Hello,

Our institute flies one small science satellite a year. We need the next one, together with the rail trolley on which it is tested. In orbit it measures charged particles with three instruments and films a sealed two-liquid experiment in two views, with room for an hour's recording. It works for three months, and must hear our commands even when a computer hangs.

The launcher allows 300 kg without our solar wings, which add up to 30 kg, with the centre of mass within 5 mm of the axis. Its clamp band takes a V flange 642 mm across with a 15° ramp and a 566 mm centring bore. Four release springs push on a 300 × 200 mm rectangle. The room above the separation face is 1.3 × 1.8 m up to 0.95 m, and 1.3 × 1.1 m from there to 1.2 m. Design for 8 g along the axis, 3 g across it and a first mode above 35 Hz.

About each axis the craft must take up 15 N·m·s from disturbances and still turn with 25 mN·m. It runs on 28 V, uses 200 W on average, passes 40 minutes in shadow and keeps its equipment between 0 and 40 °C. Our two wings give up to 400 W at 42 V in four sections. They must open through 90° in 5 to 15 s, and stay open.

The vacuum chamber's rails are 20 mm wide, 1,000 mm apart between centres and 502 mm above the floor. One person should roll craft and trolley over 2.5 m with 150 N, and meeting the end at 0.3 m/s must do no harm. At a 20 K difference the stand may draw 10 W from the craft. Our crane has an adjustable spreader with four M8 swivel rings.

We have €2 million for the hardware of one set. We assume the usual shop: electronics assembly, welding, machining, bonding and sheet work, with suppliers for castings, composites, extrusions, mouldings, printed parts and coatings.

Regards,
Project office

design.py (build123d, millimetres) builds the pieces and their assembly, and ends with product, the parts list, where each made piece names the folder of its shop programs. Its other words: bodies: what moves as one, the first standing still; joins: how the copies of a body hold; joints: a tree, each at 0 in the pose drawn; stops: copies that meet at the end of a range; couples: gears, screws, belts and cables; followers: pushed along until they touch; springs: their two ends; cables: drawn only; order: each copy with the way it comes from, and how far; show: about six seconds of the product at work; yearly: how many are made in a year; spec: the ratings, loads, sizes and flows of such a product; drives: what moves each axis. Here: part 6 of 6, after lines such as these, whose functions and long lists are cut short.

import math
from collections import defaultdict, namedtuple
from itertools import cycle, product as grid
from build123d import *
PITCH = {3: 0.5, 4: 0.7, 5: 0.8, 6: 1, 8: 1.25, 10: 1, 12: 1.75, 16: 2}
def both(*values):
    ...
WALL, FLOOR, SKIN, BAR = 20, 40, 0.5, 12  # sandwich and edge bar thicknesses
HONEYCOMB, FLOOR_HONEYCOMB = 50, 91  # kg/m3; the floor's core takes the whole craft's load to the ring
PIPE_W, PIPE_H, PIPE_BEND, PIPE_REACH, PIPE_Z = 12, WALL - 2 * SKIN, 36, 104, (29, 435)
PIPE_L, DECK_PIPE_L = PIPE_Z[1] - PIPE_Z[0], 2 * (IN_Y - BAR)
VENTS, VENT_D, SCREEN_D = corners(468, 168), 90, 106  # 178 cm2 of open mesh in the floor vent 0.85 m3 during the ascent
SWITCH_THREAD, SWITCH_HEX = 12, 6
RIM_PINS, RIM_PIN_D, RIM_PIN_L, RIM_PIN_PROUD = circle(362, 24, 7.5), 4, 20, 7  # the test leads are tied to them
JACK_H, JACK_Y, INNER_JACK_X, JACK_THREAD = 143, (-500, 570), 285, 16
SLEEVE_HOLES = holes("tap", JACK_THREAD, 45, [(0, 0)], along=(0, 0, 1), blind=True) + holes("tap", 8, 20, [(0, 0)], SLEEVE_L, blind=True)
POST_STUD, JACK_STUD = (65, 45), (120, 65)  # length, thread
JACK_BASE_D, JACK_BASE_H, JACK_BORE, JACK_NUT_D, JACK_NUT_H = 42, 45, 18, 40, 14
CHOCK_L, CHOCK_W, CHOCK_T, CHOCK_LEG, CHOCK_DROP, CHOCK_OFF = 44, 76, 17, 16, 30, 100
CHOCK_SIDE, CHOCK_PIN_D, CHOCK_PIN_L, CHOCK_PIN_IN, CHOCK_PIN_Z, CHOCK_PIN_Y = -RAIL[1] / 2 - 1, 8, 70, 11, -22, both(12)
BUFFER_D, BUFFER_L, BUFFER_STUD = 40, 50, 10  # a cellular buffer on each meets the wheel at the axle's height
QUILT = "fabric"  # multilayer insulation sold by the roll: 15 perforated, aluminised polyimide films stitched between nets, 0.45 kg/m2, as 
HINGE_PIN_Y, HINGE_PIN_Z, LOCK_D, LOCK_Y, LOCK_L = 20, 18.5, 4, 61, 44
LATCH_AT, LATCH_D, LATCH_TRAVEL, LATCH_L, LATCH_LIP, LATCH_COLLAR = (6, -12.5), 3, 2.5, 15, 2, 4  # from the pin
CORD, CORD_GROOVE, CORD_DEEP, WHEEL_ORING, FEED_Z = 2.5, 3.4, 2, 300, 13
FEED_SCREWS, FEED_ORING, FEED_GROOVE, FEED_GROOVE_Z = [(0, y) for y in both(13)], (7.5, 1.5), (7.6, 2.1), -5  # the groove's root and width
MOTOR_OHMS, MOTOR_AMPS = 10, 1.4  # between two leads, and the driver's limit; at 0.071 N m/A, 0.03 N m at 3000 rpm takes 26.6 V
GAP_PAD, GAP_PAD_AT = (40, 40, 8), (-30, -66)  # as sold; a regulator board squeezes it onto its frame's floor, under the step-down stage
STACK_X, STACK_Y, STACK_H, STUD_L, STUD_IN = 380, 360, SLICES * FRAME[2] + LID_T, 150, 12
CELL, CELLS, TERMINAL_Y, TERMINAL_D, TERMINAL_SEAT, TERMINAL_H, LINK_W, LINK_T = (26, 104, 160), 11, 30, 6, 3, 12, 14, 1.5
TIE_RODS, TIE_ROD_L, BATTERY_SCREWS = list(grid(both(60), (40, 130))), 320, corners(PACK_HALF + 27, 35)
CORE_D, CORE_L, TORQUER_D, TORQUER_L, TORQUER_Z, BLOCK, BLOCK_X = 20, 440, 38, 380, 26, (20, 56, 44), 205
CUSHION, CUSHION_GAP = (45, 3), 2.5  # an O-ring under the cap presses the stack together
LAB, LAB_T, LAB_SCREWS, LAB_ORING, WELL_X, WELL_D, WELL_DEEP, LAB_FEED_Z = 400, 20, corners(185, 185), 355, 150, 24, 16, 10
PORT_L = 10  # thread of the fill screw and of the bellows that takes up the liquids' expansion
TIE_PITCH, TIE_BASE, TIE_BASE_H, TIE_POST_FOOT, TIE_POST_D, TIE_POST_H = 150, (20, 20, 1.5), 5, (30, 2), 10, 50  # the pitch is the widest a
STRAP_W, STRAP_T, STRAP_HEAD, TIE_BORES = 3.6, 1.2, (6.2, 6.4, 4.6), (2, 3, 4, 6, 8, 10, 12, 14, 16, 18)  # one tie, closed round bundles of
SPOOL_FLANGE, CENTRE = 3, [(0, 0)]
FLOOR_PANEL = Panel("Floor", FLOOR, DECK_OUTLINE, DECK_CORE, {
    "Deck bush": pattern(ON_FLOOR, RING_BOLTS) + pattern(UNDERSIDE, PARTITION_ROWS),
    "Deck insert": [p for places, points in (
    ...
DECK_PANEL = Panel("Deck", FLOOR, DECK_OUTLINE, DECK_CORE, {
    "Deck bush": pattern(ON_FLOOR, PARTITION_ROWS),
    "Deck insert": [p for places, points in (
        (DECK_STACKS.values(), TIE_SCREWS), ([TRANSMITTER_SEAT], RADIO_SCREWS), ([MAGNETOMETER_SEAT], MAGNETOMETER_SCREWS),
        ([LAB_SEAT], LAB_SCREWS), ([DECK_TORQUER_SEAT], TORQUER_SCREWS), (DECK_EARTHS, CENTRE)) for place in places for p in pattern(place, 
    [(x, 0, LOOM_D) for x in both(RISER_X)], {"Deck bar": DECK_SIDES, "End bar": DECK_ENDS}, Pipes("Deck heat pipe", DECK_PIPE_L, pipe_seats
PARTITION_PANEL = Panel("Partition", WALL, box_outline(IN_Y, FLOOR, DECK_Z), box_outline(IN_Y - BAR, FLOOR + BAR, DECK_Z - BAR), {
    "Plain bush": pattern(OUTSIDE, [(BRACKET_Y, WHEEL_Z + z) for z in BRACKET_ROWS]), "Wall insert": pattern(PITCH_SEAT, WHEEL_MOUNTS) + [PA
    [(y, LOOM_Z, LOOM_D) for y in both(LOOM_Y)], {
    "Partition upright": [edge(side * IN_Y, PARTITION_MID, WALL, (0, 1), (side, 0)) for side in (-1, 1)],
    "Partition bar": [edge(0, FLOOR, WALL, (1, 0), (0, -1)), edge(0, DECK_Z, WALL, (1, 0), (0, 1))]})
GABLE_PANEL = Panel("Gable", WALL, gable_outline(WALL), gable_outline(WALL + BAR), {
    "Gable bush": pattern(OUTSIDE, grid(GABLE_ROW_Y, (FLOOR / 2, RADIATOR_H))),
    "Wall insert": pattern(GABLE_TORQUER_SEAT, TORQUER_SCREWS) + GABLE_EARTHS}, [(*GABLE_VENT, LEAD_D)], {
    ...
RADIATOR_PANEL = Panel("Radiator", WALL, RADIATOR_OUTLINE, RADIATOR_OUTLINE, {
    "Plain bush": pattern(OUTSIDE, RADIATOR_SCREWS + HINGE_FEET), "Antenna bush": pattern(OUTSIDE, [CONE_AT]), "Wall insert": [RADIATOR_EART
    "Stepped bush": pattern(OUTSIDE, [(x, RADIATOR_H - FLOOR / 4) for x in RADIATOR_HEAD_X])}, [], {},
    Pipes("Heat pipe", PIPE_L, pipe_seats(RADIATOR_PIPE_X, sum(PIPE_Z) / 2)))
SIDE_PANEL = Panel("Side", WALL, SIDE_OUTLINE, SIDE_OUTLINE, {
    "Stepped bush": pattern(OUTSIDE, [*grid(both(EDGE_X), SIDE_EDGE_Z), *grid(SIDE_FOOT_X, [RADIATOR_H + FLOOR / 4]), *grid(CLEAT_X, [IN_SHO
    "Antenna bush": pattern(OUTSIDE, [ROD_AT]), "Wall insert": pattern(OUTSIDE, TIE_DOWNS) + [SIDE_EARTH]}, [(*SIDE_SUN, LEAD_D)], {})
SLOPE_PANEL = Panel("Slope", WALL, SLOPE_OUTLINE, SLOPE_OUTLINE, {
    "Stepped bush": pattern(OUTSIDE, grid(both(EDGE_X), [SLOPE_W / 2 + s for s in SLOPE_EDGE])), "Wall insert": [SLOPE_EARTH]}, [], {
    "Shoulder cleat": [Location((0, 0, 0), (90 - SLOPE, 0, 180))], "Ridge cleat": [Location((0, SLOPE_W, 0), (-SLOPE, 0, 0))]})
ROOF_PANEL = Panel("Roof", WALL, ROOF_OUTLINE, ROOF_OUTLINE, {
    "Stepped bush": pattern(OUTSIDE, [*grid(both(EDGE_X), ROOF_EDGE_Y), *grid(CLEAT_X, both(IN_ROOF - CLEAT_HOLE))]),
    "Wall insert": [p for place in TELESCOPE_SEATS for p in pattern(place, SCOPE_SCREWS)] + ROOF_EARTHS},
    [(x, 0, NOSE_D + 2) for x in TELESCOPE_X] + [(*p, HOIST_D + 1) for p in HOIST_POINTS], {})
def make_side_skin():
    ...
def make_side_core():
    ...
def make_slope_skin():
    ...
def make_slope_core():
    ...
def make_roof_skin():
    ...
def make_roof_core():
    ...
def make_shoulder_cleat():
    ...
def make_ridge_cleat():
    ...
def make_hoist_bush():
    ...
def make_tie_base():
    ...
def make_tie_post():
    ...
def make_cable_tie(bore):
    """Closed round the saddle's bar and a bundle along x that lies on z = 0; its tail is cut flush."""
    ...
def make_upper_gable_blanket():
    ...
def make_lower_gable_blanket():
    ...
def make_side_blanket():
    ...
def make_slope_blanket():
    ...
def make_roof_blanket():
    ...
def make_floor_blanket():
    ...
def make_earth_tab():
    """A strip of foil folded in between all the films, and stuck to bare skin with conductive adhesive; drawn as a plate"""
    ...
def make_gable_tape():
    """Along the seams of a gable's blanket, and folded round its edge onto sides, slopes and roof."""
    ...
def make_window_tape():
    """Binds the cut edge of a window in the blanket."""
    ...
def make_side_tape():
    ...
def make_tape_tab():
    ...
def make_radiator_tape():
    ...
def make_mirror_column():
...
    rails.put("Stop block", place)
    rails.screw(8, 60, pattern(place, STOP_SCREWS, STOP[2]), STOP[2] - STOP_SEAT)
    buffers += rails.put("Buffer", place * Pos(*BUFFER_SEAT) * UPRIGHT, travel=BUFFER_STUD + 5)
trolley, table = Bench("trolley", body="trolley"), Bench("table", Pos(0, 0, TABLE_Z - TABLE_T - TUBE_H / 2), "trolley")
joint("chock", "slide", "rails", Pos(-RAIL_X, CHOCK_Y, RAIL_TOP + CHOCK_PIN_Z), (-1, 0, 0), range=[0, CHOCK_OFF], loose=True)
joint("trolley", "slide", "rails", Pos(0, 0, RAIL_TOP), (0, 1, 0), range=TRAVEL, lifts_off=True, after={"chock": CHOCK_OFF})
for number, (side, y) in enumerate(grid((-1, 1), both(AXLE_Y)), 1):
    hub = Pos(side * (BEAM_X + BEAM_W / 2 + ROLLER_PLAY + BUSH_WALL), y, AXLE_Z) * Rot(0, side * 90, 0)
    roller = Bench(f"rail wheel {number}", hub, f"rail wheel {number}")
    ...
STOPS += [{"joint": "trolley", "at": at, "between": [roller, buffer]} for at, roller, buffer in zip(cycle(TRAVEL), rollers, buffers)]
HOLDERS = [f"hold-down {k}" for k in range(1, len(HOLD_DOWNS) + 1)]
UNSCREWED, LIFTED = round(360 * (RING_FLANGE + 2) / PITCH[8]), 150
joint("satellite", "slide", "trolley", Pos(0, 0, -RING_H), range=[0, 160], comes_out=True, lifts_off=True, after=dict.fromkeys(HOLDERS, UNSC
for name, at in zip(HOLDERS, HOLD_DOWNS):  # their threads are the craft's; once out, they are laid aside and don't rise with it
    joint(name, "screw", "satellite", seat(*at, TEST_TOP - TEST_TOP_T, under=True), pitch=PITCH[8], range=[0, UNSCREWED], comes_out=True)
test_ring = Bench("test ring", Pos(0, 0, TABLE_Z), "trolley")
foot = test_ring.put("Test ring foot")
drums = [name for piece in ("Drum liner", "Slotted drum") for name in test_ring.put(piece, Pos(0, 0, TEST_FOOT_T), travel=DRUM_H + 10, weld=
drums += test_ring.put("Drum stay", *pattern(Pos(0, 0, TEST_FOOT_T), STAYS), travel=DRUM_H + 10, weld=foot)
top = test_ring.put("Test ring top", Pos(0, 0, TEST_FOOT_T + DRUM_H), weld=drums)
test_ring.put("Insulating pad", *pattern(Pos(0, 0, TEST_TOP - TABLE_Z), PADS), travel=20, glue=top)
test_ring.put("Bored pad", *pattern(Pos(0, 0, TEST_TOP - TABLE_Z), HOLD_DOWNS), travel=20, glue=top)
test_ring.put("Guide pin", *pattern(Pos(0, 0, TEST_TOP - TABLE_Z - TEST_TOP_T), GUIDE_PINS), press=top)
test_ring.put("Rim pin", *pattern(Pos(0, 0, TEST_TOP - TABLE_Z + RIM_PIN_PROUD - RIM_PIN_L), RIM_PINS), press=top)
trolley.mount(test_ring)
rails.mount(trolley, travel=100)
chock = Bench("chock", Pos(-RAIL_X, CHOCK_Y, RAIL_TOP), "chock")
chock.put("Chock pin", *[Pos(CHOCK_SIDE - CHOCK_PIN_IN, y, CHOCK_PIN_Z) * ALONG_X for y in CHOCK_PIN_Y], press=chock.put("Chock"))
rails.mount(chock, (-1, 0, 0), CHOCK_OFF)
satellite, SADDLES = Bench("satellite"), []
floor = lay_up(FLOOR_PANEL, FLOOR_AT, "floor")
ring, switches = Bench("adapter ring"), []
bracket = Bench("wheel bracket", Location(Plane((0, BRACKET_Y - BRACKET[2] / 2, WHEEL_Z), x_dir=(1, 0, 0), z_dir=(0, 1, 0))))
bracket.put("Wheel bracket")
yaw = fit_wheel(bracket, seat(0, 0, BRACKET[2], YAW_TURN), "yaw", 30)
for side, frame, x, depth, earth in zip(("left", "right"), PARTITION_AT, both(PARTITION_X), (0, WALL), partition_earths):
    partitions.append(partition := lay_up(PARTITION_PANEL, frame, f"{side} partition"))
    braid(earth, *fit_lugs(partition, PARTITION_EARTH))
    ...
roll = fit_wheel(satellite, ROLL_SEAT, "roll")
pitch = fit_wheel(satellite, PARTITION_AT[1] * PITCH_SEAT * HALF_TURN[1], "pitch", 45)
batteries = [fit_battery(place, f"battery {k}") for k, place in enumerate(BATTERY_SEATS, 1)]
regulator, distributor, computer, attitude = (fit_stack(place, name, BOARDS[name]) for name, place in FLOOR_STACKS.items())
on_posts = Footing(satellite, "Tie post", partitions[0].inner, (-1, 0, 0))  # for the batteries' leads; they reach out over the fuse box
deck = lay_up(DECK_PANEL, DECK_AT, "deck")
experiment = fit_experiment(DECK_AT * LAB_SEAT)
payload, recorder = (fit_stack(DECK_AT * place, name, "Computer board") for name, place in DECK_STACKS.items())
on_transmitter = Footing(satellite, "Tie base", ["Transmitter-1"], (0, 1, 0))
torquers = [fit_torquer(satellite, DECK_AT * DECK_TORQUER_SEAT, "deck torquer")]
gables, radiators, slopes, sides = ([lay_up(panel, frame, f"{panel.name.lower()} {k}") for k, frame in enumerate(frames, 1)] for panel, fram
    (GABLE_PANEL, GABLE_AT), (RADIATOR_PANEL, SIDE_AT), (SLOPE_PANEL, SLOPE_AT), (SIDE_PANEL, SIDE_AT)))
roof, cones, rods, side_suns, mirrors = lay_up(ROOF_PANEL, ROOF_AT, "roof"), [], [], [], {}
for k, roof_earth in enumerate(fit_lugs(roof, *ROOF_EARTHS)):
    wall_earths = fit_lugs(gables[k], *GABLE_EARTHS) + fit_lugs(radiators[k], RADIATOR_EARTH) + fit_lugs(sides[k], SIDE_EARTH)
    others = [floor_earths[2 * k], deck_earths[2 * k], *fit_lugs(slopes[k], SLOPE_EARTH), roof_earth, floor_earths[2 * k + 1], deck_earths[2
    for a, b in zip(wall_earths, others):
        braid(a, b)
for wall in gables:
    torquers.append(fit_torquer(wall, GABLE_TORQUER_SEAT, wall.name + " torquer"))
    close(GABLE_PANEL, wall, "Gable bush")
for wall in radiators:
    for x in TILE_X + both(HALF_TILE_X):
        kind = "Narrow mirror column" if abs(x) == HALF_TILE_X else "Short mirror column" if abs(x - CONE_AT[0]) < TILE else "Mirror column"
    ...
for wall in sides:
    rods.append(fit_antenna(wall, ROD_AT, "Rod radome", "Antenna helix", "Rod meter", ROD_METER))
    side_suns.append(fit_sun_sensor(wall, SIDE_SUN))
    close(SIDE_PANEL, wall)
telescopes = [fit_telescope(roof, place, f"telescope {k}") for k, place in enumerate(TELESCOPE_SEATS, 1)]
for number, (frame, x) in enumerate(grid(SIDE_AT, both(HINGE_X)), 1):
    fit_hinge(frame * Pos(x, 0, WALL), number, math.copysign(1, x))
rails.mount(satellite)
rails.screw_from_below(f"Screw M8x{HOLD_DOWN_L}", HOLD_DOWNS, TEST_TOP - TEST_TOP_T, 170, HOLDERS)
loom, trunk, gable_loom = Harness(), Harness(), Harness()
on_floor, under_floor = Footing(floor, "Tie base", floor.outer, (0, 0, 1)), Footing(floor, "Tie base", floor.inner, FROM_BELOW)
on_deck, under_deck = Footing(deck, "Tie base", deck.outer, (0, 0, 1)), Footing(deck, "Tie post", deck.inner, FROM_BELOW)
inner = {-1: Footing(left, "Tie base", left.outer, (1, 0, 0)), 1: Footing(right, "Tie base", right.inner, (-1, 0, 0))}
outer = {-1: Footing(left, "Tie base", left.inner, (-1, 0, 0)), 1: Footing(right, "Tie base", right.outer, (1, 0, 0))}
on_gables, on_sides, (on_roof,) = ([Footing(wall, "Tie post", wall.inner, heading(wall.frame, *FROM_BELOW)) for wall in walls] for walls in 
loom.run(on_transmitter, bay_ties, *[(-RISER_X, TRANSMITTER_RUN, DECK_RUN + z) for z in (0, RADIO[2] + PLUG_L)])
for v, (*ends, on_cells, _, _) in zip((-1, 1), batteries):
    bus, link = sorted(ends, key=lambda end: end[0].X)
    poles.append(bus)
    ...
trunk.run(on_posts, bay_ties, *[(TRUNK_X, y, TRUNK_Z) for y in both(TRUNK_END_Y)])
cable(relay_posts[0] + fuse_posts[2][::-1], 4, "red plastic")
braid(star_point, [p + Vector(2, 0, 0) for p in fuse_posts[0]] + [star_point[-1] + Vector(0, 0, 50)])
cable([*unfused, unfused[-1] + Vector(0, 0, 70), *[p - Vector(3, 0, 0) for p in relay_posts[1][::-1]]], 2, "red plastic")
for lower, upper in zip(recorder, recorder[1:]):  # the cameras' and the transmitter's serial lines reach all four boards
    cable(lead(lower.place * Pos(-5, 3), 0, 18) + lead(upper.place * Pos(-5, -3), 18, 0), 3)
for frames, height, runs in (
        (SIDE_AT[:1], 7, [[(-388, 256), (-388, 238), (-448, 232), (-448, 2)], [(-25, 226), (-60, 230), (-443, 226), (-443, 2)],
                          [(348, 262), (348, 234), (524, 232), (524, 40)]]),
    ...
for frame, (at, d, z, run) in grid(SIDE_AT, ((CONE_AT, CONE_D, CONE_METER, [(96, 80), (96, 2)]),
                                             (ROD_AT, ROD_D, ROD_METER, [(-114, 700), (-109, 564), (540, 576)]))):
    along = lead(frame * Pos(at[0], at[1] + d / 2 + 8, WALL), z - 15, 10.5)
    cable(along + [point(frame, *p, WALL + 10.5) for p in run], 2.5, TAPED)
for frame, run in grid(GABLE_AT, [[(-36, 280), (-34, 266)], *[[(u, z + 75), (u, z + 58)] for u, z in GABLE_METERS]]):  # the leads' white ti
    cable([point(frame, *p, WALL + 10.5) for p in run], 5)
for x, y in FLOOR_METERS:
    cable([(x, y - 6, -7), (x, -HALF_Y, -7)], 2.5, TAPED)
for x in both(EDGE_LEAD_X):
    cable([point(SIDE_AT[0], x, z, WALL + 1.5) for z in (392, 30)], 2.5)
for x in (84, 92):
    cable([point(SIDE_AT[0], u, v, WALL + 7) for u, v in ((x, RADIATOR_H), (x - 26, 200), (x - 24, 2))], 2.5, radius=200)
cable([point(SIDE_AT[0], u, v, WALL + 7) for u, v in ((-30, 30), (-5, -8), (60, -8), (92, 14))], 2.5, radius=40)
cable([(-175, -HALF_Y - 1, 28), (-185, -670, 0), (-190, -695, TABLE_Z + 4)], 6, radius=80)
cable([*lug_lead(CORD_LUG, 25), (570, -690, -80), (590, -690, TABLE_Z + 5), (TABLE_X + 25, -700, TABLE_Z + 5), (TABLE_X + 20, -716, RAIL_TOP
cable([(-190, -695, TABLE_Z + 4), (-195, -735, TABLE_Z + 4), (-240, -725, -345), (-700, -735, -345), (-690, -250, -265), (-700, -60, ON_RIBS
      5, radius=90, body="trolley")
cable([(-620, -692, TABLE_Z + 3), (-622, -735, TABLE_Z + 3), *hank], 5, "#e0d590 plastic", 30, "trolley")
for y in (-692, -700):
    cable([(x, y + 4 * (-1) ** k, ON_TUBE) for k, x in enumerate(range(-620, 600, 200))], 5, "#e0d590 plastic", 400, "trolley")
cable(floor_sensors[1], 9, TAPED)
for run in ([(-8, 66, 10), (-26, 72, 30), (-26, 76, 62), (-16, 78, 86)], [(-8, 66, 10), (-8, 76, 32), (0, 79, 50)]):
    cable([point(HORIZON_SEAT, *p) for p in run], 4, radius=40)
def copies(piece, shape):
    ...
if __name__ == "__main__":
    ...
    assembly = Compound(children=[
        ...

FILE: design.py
        *copies("Slope skin", make_slope_skin()),  # Slope skin
        *copies("Slope core", make_slope_core()),  # Slope core
        *copies("Shoulder cleat", make_shoulder_cleat()),  # Shoulder cleat
        *copies("Ridge cleat", make_ridge_cleat()),  # Ridge cleat
        *copies("Side skin", make_side_skin()),  # Side skin
        *copies("Side core", make_side_core()),  # Side core
        *copies("Roof skin", make_roof_skin()),  # Roof skin
        *copies("Roof core", make_roof_core()),  # Roof core
        *copies("Hoist bush", make_hoist_bush()),  # Hoist bush
        *copies("Screw M4x25", make_screw(4, 25)),  # Screw M4x25
        *copies("Mirror column", make_mirror_column()),  # Mirror column
        *copies("Short mirror column", make_short_mirror_column()),  # Short mirror column
        *copies("Narrow mirror column", make_narrow_mirror_column()),  # Narrow mirror column
        *copies("Cone radome", make_cone_radome()),  # Cone radome
        *copies("Antenna helix", make_antenna_helix()),  # Antenna helix
        *copies("Cone helix", make_cone_helix()),  # Cone helix
        *copies("Helix former", make_helix_former()),  # Helix former
        *copies("Antenna base", make_antenna_base()),  # Antenna base
        *copies("Antenna feed", make_antenna_feed()),  # Antenna feed
        *copies("Coax plug", make_coax_plug()),  # Coax plug
        *copies("Radiator screw", make_radiator_screw()),  # Radiator screw
        *copies("Radiator tape", make_radiator_tape()),  # Radiator tape
        *copies("Rod radome", make_rod_radome()),  # Rod radome
        *copies("Telescope body", make_telescope_body()),  # Telescope body
        *copies("Silicon detector", make_silicon_detector()),  # Silicon detector
        *copies("Scintillator", make_scintillator()),  # Scintillator
        *copies("Foil window", make_foil_window()),  # Foil window
        *copies("Pulse amplifier", make_pulse_amplifier()),  # Pulse amplifier
        *copies("Cushion ring", make_cushion_ring()),  # Cushion ring
        *copies("Telescope cap", make_telescope_cap()),  # Telescope cap
        *copies("Screw M4x16", make_screw(4, 16)),  # Screw M4x16
        *copies("Floor blanket", make_floor_blanket()),  # Floor blanket
        *copies("Earth tab", make_earth_tab()),  # Earth tab
        *copies("Roof blanket", make_roof_blanket()),  # Roof blanket
        *copies("Slope blanket", make_slope_blanket()),  # Slope blanket
        *copies("Flux meter", make_flux_meter()),  # Flux meter
        *copies("Side blanket", make_side_blanket()),  # Side blanket
        *copies("Side tape", make_side_tape()),  # Side tape
        *copies("Sun sensor", make_sun_sensor()),  # Sun sensor
        *copies("Upper gable blanket", make_upper_gable_blanket()),  # Upper gable blanket
        *copies("Lower gable blanket", make_lower_gable_blanket()),  # Lower gable blanket
        *copies("Gable tape", make_gable_tape()),  # Gable tape
        *copies("Gable pad", make_gable_pad()),  # Gable pad
        *copies("Window tape", make_window_tape()),  # Window tape
        *copies("Alignment mirror", make_alignment_mirror()),  # Alignment mirror
        *copies("Cone meter", make_cone_meter()),  # Cone meter
        *copies("Rod meter", make_rod_meter()),  # Rod meter
        *copies("Grey patch", make_grey_patch()),  # Grey patch
        *copies("Tan patch", make_tan_patch()),  # Tan patch
        *copies("Tape tab", make_tape_tab()),  # Tape tab
        *copies("Fixed leaf", make_fixed_leaf()),  # Fixed leaf
        *copies("Turning leaf", make_turning_leaf()),  # Turning leaf
        *copies("Hinge spring", make_hinge_spring()),  # Hinge spring
        *copies("Damper case", make_damper_case()),  # Damper case
        *copies("Damper rotor", make_damper_rotor()),  # Damper rotor
        *copies("Lock pin", make_lock_pin()),  # Lock pin
        *copies("Latch body", make_latch_body()),  # Latch body
        *copies("Latch pin", make_latch_pin()),  # Latch pin
        *copies("Screw M4x35", make_screw(4, 35)),  # Screw M4x35
        *copies("Trim weight", make_trim_weight()),  # Trim weight
        *copies("Horizon sensor", make_horizon_sensor()),  # Horizon sensor
        *copies("Sun head", make_sun_head()),  # Sun head
        *copies("Screw M8x40", make_screw(8, 40)),  # Screw M8x40
        *copies("Tie base", make_tie_base()),  # Tie base
        *copies("Tie post", make_tie_post()),  # Tie post
        *copies("Cable tie 2", make_cable_tie(2)),  # Cable tie 2
        *copies("Cable tie 3", make_cable_tie(3)),  # Cable tie 3
        *copies("Cable tie 4", make_cable_tie(4)),  # Cable tie 4
        *copies("Cable tie 6", make_cable_tie(6)),  # Cable tie 6
        *copies("Cable tie 8", make_cable_tie(8)),  # Cable tie 8
        *copies("Cable tie 10", make_cable_tie(10)),  # Cable tie 10
        *copies("Cable tie 12", make_cable_tie(12)),  # Cable tie 12
        *copies("Cable tie 14", make_cable_tie(14)),  # Cable tie 14
        *copies("Cable tie 16", make_cable_tie(16)),  # Cable tie 16
        *copies("Cable tie 18", make_cable_tie(18)),  # Cable tie 18
    ])

AL, SHEET_AL, STAINLESS, STEEL = "aluminium 6061-T6", "aluminium 5052-H32", "stainless steel 304", "mild steel S235"
GOLD, AMBER, BLACK, WHITE = "#a08418 metal", "#b8640f plastic", "black anodised aluminium", "white paint"


def made(material, finish, *names, **words):
    return {name: {"folder": name.lower().replace(" ", "_"), "material": material, "finish": finish, **words} for name in names}


def bought(name, material, finish, grams, **words):
    return {"bought": name, "material": material, "finish": finish, "grams": grams, **words}


def area(outline):
    return abs(sum(a[0] * b[1] - b[0] * a[1] for a, b in zip(outline, outline[1:] + outline[:1]))) / 2


def honeycomb(panel):
    deep, density = panel.thick - 2 * SKIN, FLOOR_HONEYCOMB if panel is FLOOR_PANEL else HONEYCOMB
    grams = round(area(panel.core) * deep * density * 1e-6 + area(panel.outline) * 400e-6)  # with two adhesive films
    return bought(f"aluminium honeycomb core {deep:g} mm, 5 mm cells, {density} kg/m3, cut to the {panel.name.lower()}'s outline", "aluminium honeycomb", "#c9b98a metal", grams)


def male(d, pitch, z0, z1, points=CENTRE):
    return [{"male": True, "d": d, "pitch": pitch, "from": [*p, z0], "to": [*p, z1]} for p in points]


def jack_thread(outside, z0, z1):
    return [{**thread, "male": outside} for thread in male(JACK_THREAD, PITCH[JACK_THREAD], z0, z1)]

PANELS = (FLOOR_PANEL, DECK_PANEL, PARTITION_PANEL, GABLE_PANEL, RADIATOR_PANEL, SIDE_PANEL, SLOPE_PANEL, ROOF_PANEL)
MOTOR = f"frameless brushless wheel motor 50 x 8, bore 26, wound for 28 V, {MOTOR_OHMS} ohm, 0.1 N m at {MOTOR_AMPS} A, with Hall sensors"
BEARING = "angular contact ball bearing 7002, 15 x 32 x 9, P4, phenolic cage soaked in vacuum oil, of a back-to-back pair matched for 30 N of preload"
LATCH = "headless spring plunger M6 x 15, pin 3, travel 2.5, stainless"
DAMPER = "sealed hinge-pin vane damper 11 x 38, knurled head and hub, silicone oil, 2.5 N m s/rad, 1 N m, stainless"
WING_ROOTS, LOCK_PINS, WHEELS = ([j["name"] for j in JOINTS if j["name"].startswith(start)] for start in ("wing root", "lock pin", ("roll", "yaw", "pitch")))

product = {
    "name": "Shijian-5 science satellite on its test trolley",
    "yearly": 1,
    "pieces": {
        **made(AL, "aluminium", *[f"{panel.name} skin" for panel in PANELS]),
        **made(AL, "aluminium", "Floor bar", "Deck bar", "End bar", "Partition upright", "Partition bar", "Gable post", "Slope bar", "Roof bar",
               "Shoulder cleat", "Ridge cleat", "Plain bush", "Stepped bush", "Gable bush", "Deck bush", "Antenna bush", "Wall insert", "Deck insert",
               "Adapter ring", "Gable pad", "Alignment mirror", "Antenna base", "Spindle housing", "Wheel bracket", "Battery end", "Torquer block",
               "Experiment base", "Fixed leaf"),
        **made(AL, BLACK, "Wheel base", "Frame", "Stack lid", "Table top"),
        **made(AL, WHITE, "Turning leaf"),
        **made(SHEET_AL, BLACK, "Wheel cover", "Experiment dome"),
        **made(SHEET_AL, "black paint", "Drum liner"),
        **made(SHEET_AL, "aluminium", "Test ring top", "Test ring foot", "Slotted drum", "Drum stay"),
        **made(STAINLESS, "stainless steel", "Spring seat", "Trim weight", "Wheel shaft", "Flywheel", "Inner spacer", "Outer spacer",
               "Jack base", "Axle", "Rail wheel", "End washer", "Hub cap", "Hoist bush", "Guide pin"),
        **made(STAINLESS, "stainless steel", "Post stud", threads=jack_thread(True, POST_STUD[0], POST_STUD[0] - POST_STUD[1])),
        **made(STAINLESS, "stainless steel", "Jack stud", threads=jack_thread(True, JACK_STUD[0], JACK_STUD[0] - JACK_STUD[1])),
        **made(AL, "aluminium", "Post sleeve", threads=jack_thread(False, 0, SLEEVE_HOLES[0].depth)),
        **made("brass C360", "brass", "Jack nut", threads=jack_thread(False, 0, JACK_NUT_H)),
        **made(STAINLESS, "#6f6c62 metal", "Table rail", "Table side", "Table end", "Table cross", "Side beam", "Cross beam"),
        **made(STEEL, WHITE, "Rail", "Stringer", "Middle tie", "Side tie", "Outrigger", "Edge angle", "End member",
               *[f"{size} {piece}" for size in ("Long", "Short") for piece in ("sole", "foot web", "flange", "post web")]),
        **made(STEEL, "steel", "Running strip", "Stop block"),
        **made("spring steel", "steel", "Hinge spring"),
        **made(QUILT, GOLD, "Upper gable blanket", "Lower gable blanket", "Side blanket", "Slope blanket", "Roof blanket", "Floor blanket"),
        **made("PET", "#8fa3ad plastic", "Grey patch"),
        **made("PET", "#7d7456 plastic", "Tan patch"),
        **made("phenolic laminate", "#c9a040 paint", "Cone radome", "Rod radome"),
        **made("phenolic laminate", "#e0c898 plastic", "Insulating pad", "Bored pad"),
        **made("copper", "copper", "Antenna helix", "Cone helix", "Cell link", "Heat plate"),
        **made("brass C360", "brass", "Telescope body", "Telescope cap", "Chock"),
        **made("acrylic", "clear", "Test cell"),
        **made("PS", "white plastic", "Helix former"),
        **made("FR4", "green", "Driver board", "Computer board", "Power board", "Regulator board"),
        **{f"{panel.name} core": honeycomb(panel) for panel in PANELS},
        **{piece: {"bought": "ISO4762 " + piece.split()[1], "finish": "stainless steel"} for piece in PLACES if piece.startswith("Screw")},
        "Radiator screw": bought("titanium pan head screw M4x30 with captive washer 17", "titanium grade 2", "titanium", 3, threads=male(4, 0.7, 0, -29)),
        "Nut M5": {"bought": "ISO4032 M5"},
        "Nut M6": {"bought": "ISO4032 M6"},
        "Thin nut M12": {"bought": "ISO4035 M12"},
        "Tie rod": {"bought": f"ROD M5x{TIE_ROD_L}"},
        "Stack stud": {"bought": f"ROD M5x{STUD_L}"},
        "Rim pin": {"bought": f"ISO2338 {RIM_PIN_D}x{RIM_PIN_L}"},
        "Chock pin": {"bought": f"ISO2338 {CHOCK_PIN_D}x{CHOCK_PIN_L}"},
        "Buffer": bought(f"cellular polyurethane buffer {BUFFER_D} x {BUFFER_L} on a steel base with stud M8 x {BUFFER_STUD}, 25 J at 30 mm and 2 kN", "rubber PU",
                         "#d8c070 plastic", 60, threads=male(8, PITCH[8], 0, -BUFFER_STUD)),
        "Wheel bush": bought("flanged composite bush 25 x 28 x 21.5, flange 35", "mild steel strip with sintered bronze and PTFE lining", "tin-plated steel", 24),
        "Latch body": bought(LATCH, STAINLESS, "stainless steel", 2, threads=male(6, PITCH[6], 0, -LATCH_L)),
        "Latch pin": bought(LATCH, "stainless steel 420", "stainless steel", 0.7),
        "Damper case": bought(DAMPER, STAINLESS, "stainless steel", 18),
        "Damper rotor": bought(DAMPER, "stainless steel 420", "stainless steel", 7),
        "Lock pin": bought(f"ball detent safety pin {LOCK_D} x {LOCK_L}, stainless", STAINLESS, "stainless steel", 8),
        "Wheel seal": {"bought": f"ORING {WHEEL_ORING}x{CORD}"},
        "Experiment seal": {"bought": f"ORING {LAB_ORING}x{CORD}"},
        "Cushion ring": {"bought": "ORING {}x{}".format(*CUSHION)},
        "Fill screw": bought("sealing screw M5x10 with an FKM ring in its head", STAINLESS, "stainless steel", 3, threads=male(5, 0.8, 0, -PORT_L)),
        "Cell seal": bought("O-ring 68 x 2.5, FKM", "rubber FKM", "black rubber", 2),
        "Bellows": bought("cased metal bellows 30 x 36, 10 ml stroke, on a sealing M5 stud", STAINLESS, "stainless steel", 45, threads=male(5, 0.8, 0, -PORT_L)),
        "Key": bought("parallel key DIN6885 A 5 x 5 x 12", "steel C45", "steel", 2),
        "Circlip": bought("internal circlip DIN472 32 x 1.2", "spring steel", "blackened steel", 2, flexible=True),
        "Bearing outer ring": bought(BEARING, "bearing steel 100Cr6", "steel", 20),
        "Bearing inner ring": bought(BEARING, "bearing steel 100Cr6", "steel", 10),
        "Motor stator": bought(MOTOR, "laminated silicon steel", "copper", 85),
        "Motor rotor": bought(MOTOR, "steel ring with neodymium magnets", "nickel", 32.5),
        "Feedthrough": bought("hermetic 8-way socket, two-hole flange, 10 mm O-ring spigot, with keyed angle plug, 5 A", STAINLESS, "stainless steel", 55),
        "Feedthrough seal": {"bought": "ORING {}x{}".format(*FEED_ORING)},
        "Gap pad": bought("soft insulating thermal gap pad {} x {} x {}, 3 W/m K, low outgassing, adhesive on one face".format(*GAP_PAD), "silicone", "grey rubber", 38),
        "Socket": bought("D-sub 15 right-angle board socket, 7.5 A a contact", "steel", "gold", 12),
        "Plug": bought("D-sub 15 plug with backshell, 7.5 A a contact", "aluminium", "nickel", 35),
        "Umbilical socket": bought("circular umbilical socket 30, 19-way, 13 A", "aluminium", "nickel", 120),
        "Wing socket": bought("circular push-pull socket 30, 12-way, 13 A, rear mounting", "aluminium", "nickel", 95),
        "Arming socket": bought("circular push-pull socket 30, 19-way, 7.5 A, rear mounting", "aluminium", "nickel", 95),
        "Safe plug": bought("circular push-pull shorting plug 30, 19-way, with a red cap", "aluminium", "red paint", 55),
        "Earth lug": bought("crimp ring lug M5 for 4 mm2 braid", "copper", "tin", 1.5),
        "Earth tab": bought("blanket earthing tab of aluminium foil with conductive adhesive", "aluminium", "aluminium", 0.3),
        "Round plug": bought("keyed push-pull plug 11, 8-way, 2 A", "brass", "nickel", 9),
        "Coax plug": bought("SMA plug, 50 ohm", "brass", "gold", 5),
        "Separation switch": bought("sealed two-pole plunger switch M12x1, 28 V 5 A", STAINLESS, "stainless steel", 20, threads=male(12, 1, 0, -SWITCH_THREAD)),
        "Heat pipe": bought(f"grooved ammonia heat pipe {PIPE_W} x {PIPE_H:g}, both ends bent, {PIPE_L} over all", "aluminium", "aluminium", 185),
        "Deck heat pipe": bought(f"grooved ammonia heat pipe {PIPE_W} x {PIPE_H:g}, both ends bent, {DECK_PIPE_L} over all", "aluminium", "aluminium", 425),
        "Vent screen": bought(f"wire mesh disc {SCREEN_D}, 70% open", STAINLESS, "stainless steel", 6),
        "Wall grommet": bought("grommet edging for an 84 mm hole, 20 wide", "silicone", "white rubber", 12),
        "Deck grommet": bought("grommet edging for an 84 mm hole, 40 wide", "silicone", "white rubber", 24),
        "Wall lead grommet": bought("grommet for a 16 mm hole, 20 long", "silicone", "white rubber", 2),
        "Floor lead grommet": bought("grommet for a 16 mm hole, 40 long", "silicone", "white rubber", 4),
        "Tie base": bought("bond-on cable tie base 20 x 20, aluminium, edges rounded", "aluminium", "aluminium", 2),
        "Tie post": bought(f"bond-on cable tie stand-off {TIE_POST_H} high, foot {TIE_POST_FOOT[0]}, aluminium, edges rounded", "aluminium", "aluminium", 14),
        **{f"Cable tie {bore}": bought(f"cable tie {STRAP_W} x 150, ETFE, 110 N, closed to {bore}", "ETFE", "#3fa9b8 plastic", round(0.4 + 0.02 * bore, 1))
           for bore in TIE_BORES},
        "Mirror column": bought("optical solar reflector tiles 40 x 40, nine on a bond film", "silvered glass", "#a9b5a4 metal", 9),
        "Short mirror column": bought("optical solar reflector tiles 40 x 40, eight on a bond film", "silvered glass", "#a9b5a4 metal", 8),
        "Narrow mirror column": bought("optical solar reflector tiles 20 x 40, nine on a bond film", "silvered glass", "#a9b5a4 metal", 4.5),
        "Gable tape": bought("polyimide adhesive tape, as laid round a gable", "polyimide", AMBER, 55),
        "Side tape": bought("polyimide adhesive tape 20 mm", "polyimide", AMBER, 6),
        "Window tape": bought("polyimide adhesive tape, as laid round a window", "polyimide", AMBER, 0.7),
        "Tape tab": bought("polyimide adhesive tape 10 mm", "polyimide", AMBER, 0.05),
        "Radiator tape": bought("aluminised adhesive tape 34 mm", "polyimide", "aluminium", 10),
        "Flux meter": bought("black-disc heat flux meter 44", "aluminium", "black paint", 25),
        "Cone meter": bought("heat flux meter 30 with a saddle for 44", "aluminium", "chrome", 12),
        "Rod meter": bought("heat flux meter 30 with a saddle for 30", "aluminium", "chrome", 12),
        "Sun sensor": bought("coarse sun sensor 34", "aluminium", "chrome", 22),
        "Sun head": bought("digital sun sensor in its foil wrap, 28 V 0.5 W", "aluminium", "chrome", 350),
        "Horizon sensor": bought("infrared horizon sensor in its foil wrap, 28 V 6 W", "aluminium", "chrome", 2200),
        "Gyro package": bought("three-axis rate gyro package, 28 V 15 W", "aluminium", BLACK, 4200),
        "Magnetometer": bought("three-axis fluxgate magnetometer, 28 V 1 W", "aluminium", BLACK, 350),
        "Transponder": bought("S-band transponder, 28 V 12 W", "aluminium", BLACK, 3600),
        "Transmitter": bought("S-band data transmitter with two outputs, 28 V 30 W", "aluminium", BLACK, 3800),
        "Cell": bought("sealed nickel-cadmium cell 1.2 V 25 Ah, sleeved, M6 posts", STAINLESS, "stainless steel", 1150,
                       threads=male(TERMINAL_D, 1, CELL[2] + TERMINAL_SEAT, CELL[2] + TERMINAL_H, grid([0], both(TERMINAL_Y)))),
        "Battery fuse": bought("bolt-on fuse 58 V 20 A for an M6 post, with crimp barrel", "copper", "black plastic", 18),
        "Ring lug": bought("crimp ring lug M6, 4 mm2", "copper", "tin", 4),
        "Battery relay": bought("sealed latching relay 28 V 25 A, two coils, crimp barrels for 4 mm2", "aluminium", BLACK, 220),
        "Fuse box": bought("fuse box 58 V, eight ways of 5 A and a return bar on crimp barrels, eight ways of 3 A on a D-sub", "aluminium", BLACK, 340),
        "Pilot fuse": bought("in-line fuse 58 V 1 A in a bonding case", "ceramic", "black plastic", 6),
        "Battery heater": bought("bifilar foil heater 28 V 20 W with thermostat, on at 5 C and off at 15 C, and thermal fuse", "polyimide", AMBER, 22),
        "Heater controller": bought("two-channel temperature controller 28 V 1 A, four thermistor inputs, 0.05 K, RS-485", "aluminium", BLACK, 140),
        "Thermistor": bought("four 10 k thermistors on a bonding tab", "aluminium", "black plastic", 1),
        "Torquer core": bought(f"soft magnetic rod {CORE_D} x {CORE_L}, 50% nickel-iron, hydrogen-annealed, 5 A/m", "nickel-iron", "nickel", 1140),
        "Antenna feed": bought("S-band four-phase feed network with a rigid line and SMA jack, 50 ohm", "brass", "gold", 25),
        "Foil window": bought("light-tight window of 15 um aluminium foil in a 56 ring", "aluminium", "aluminium", 6),
        "Pulse amplifier": bought("four-channel hybrid charge amplifier with shapers, peak holds, coincidence and detector bias, 28 V 1 W", "aluminium", "gold", 90),
        "Torquer coil": bought("torquer winding of 0.4 mm enamelled wire, 230 ohm, 28 V 3.4 W", "copper", "copper", 1900),
        "Silicon detector": bought("silicon particle detector 30, in a vented stacking mount with feed-through contacts", "aluminium", "gold", 70),
        "Scintillator": bought("caesium iodide scintillator 56 x 47.5 with photodiode and feed-through contacts", "aluminium", "aluminium", 490),
        "Foil heater": bought("foil heater 28 V 10 W with thermostat and thermal fuse", "polyimide", AMBER, 4),
        "Light panel": bought("two-sided LED light panel 28 V 2 W", "acrylic", "white plastic", 90),
        "Camera": bought("digital CCD camera with lens, frame store, JPEG coder and RS-485 port, 28 V 3 W", "aluminium", BLACK, 380),
    },
    "bodies": dict(BODIES),
    "joins": JOINS,
    "joints": JOINTS,
    "stops": STOPS,
    "couples": COUPLES,
    "followers": FOLLOWERS,
    "springs": SPRINGS,
    "drives": DRIVES,
    # Supply: two packs in series, 22 cells and a 20 A fuse on each pack, give the 28 V bus, 15 A at most. It runs in 4 mm2 through the battery
    # relay to the fuse box, where each regulator and power board has a 5 A fuse and two pairs of 0.5 mm2 of its own.
    # 42 V from the two wing sockets, or from the umbilical, goes to the four regulator boards; each gives the bus 32 V and 3 A at most, and
    # lowers the charge by a pack's thermistor. Each has a wing section of its own (2.4 A), and a shunt that holds a cold one under 50 V.
    # Eight unswitched 3 A ways of the fuse box feed the two transponders (0.5 A each), the main computer's four boards and each pack's two
    # heaters (1.6 A): no processor can turn these off, and the ground can always reach the craft.
    # The distributor's switches, each fused at 2 A (4 A a board), feed the other three computer stacks, the three wheels (1.5 A at most), the
    # gyros, the other attitude sensors, the transmitter, the telescopes, the experiment and, through the arming socket and the wing sockets, the
    # two wings' thermal knives; three are spare. Its leads carry these supplies and the CAN bus to the computers' and the regulator's plugs, where
    # each unit's supply is spliced into the lead that also carries its signals.
    # Each board makes its own 5 V (0.2 A). A wheel's driver takes commands from the bus, feeds the three phases, holds their current to 1.4 A,
    # reads the Hall sensors and brakes back into the battery. The attitude computer reads the sensors, the magnetometer between the torquers'
    # pulses, and its bridges drive the torquers (0.12 A each, both ways). The transponders go to the main computer, the telescopes' held peaks and
    # the experiment's heater controller to the payload computer.
    # The recorder's four boards share one 2 Mbit/s line from the cameras and one to the transmitter. They record, and play back, in turn (384 MB:
    # 80 minutes of both cameras at a 40 kB frame a second); none of it crosses the CAN bus.
    # The stop button is on the ground console: it opens the battery relay through the umbilical and cuts the 42 V. The relay's closing coil is fed
    # from the battery through the 1 A pilot fuse, the arming socket and both separation switches in series; their second poles, also in series,
    # tell the distributor of the release. The safe plug leaves both circuits open and shorts the knives, from before the packs go in, through
    # every lift, until the clamp band is tight; then a plug that bridges them takes its place.
    # The chips are lot-screened to 10 krad; behind frames and panels they take under 1 krad in the three months that the craft is built for.
    # Each board's converter cuts its 5 V at a latch-up and starts it again, each processor has a watchdog, and the main computer is doubled.
    # The return bar is bonded to the floor at one point only.
    # Splices and the terminating resistors at the ends of the bus and of each serial line lie in the plugs' backshells
    "cables": CABLES,
    "order": rails.steps,
    "show": [
        {"move": {"chock": CHOCK_OFF}, "seconds": 0.5},
        {"move": {"trolley": -2000}, "seconds": 2},
        {"move": dict.fromkeys(HOLDERS, UNSCREWED), "seconds": 0.5},
        {"move": {"satellite": LIFTED}, "seconds": 0.8},
        {"move": dict.fromkeys(LOCK_PINS, LOCK_L + 5), "seconds": 0.5},
        {"move": dict.fromkeys(WING_ROOTS, 90), "seconds": 1.2},
        {"move": dict.fromkeys(WHEELS, 1440), "seconds": 1.5, "steady": True}],
    "spec": {
        "grams": 272000 + 591000,  # 298 kg at launch less an estimated 26 of wings, plus the stand: about 134 kg of trolley and 457 of track
        "volts": 28,
        "hot": {f"{piece}-{k + 1}": celsius for piece, celsius in (("Foil heater", 60), ("Battery heater", 25)) for k in range(len(PLACES[piece]))}},
}
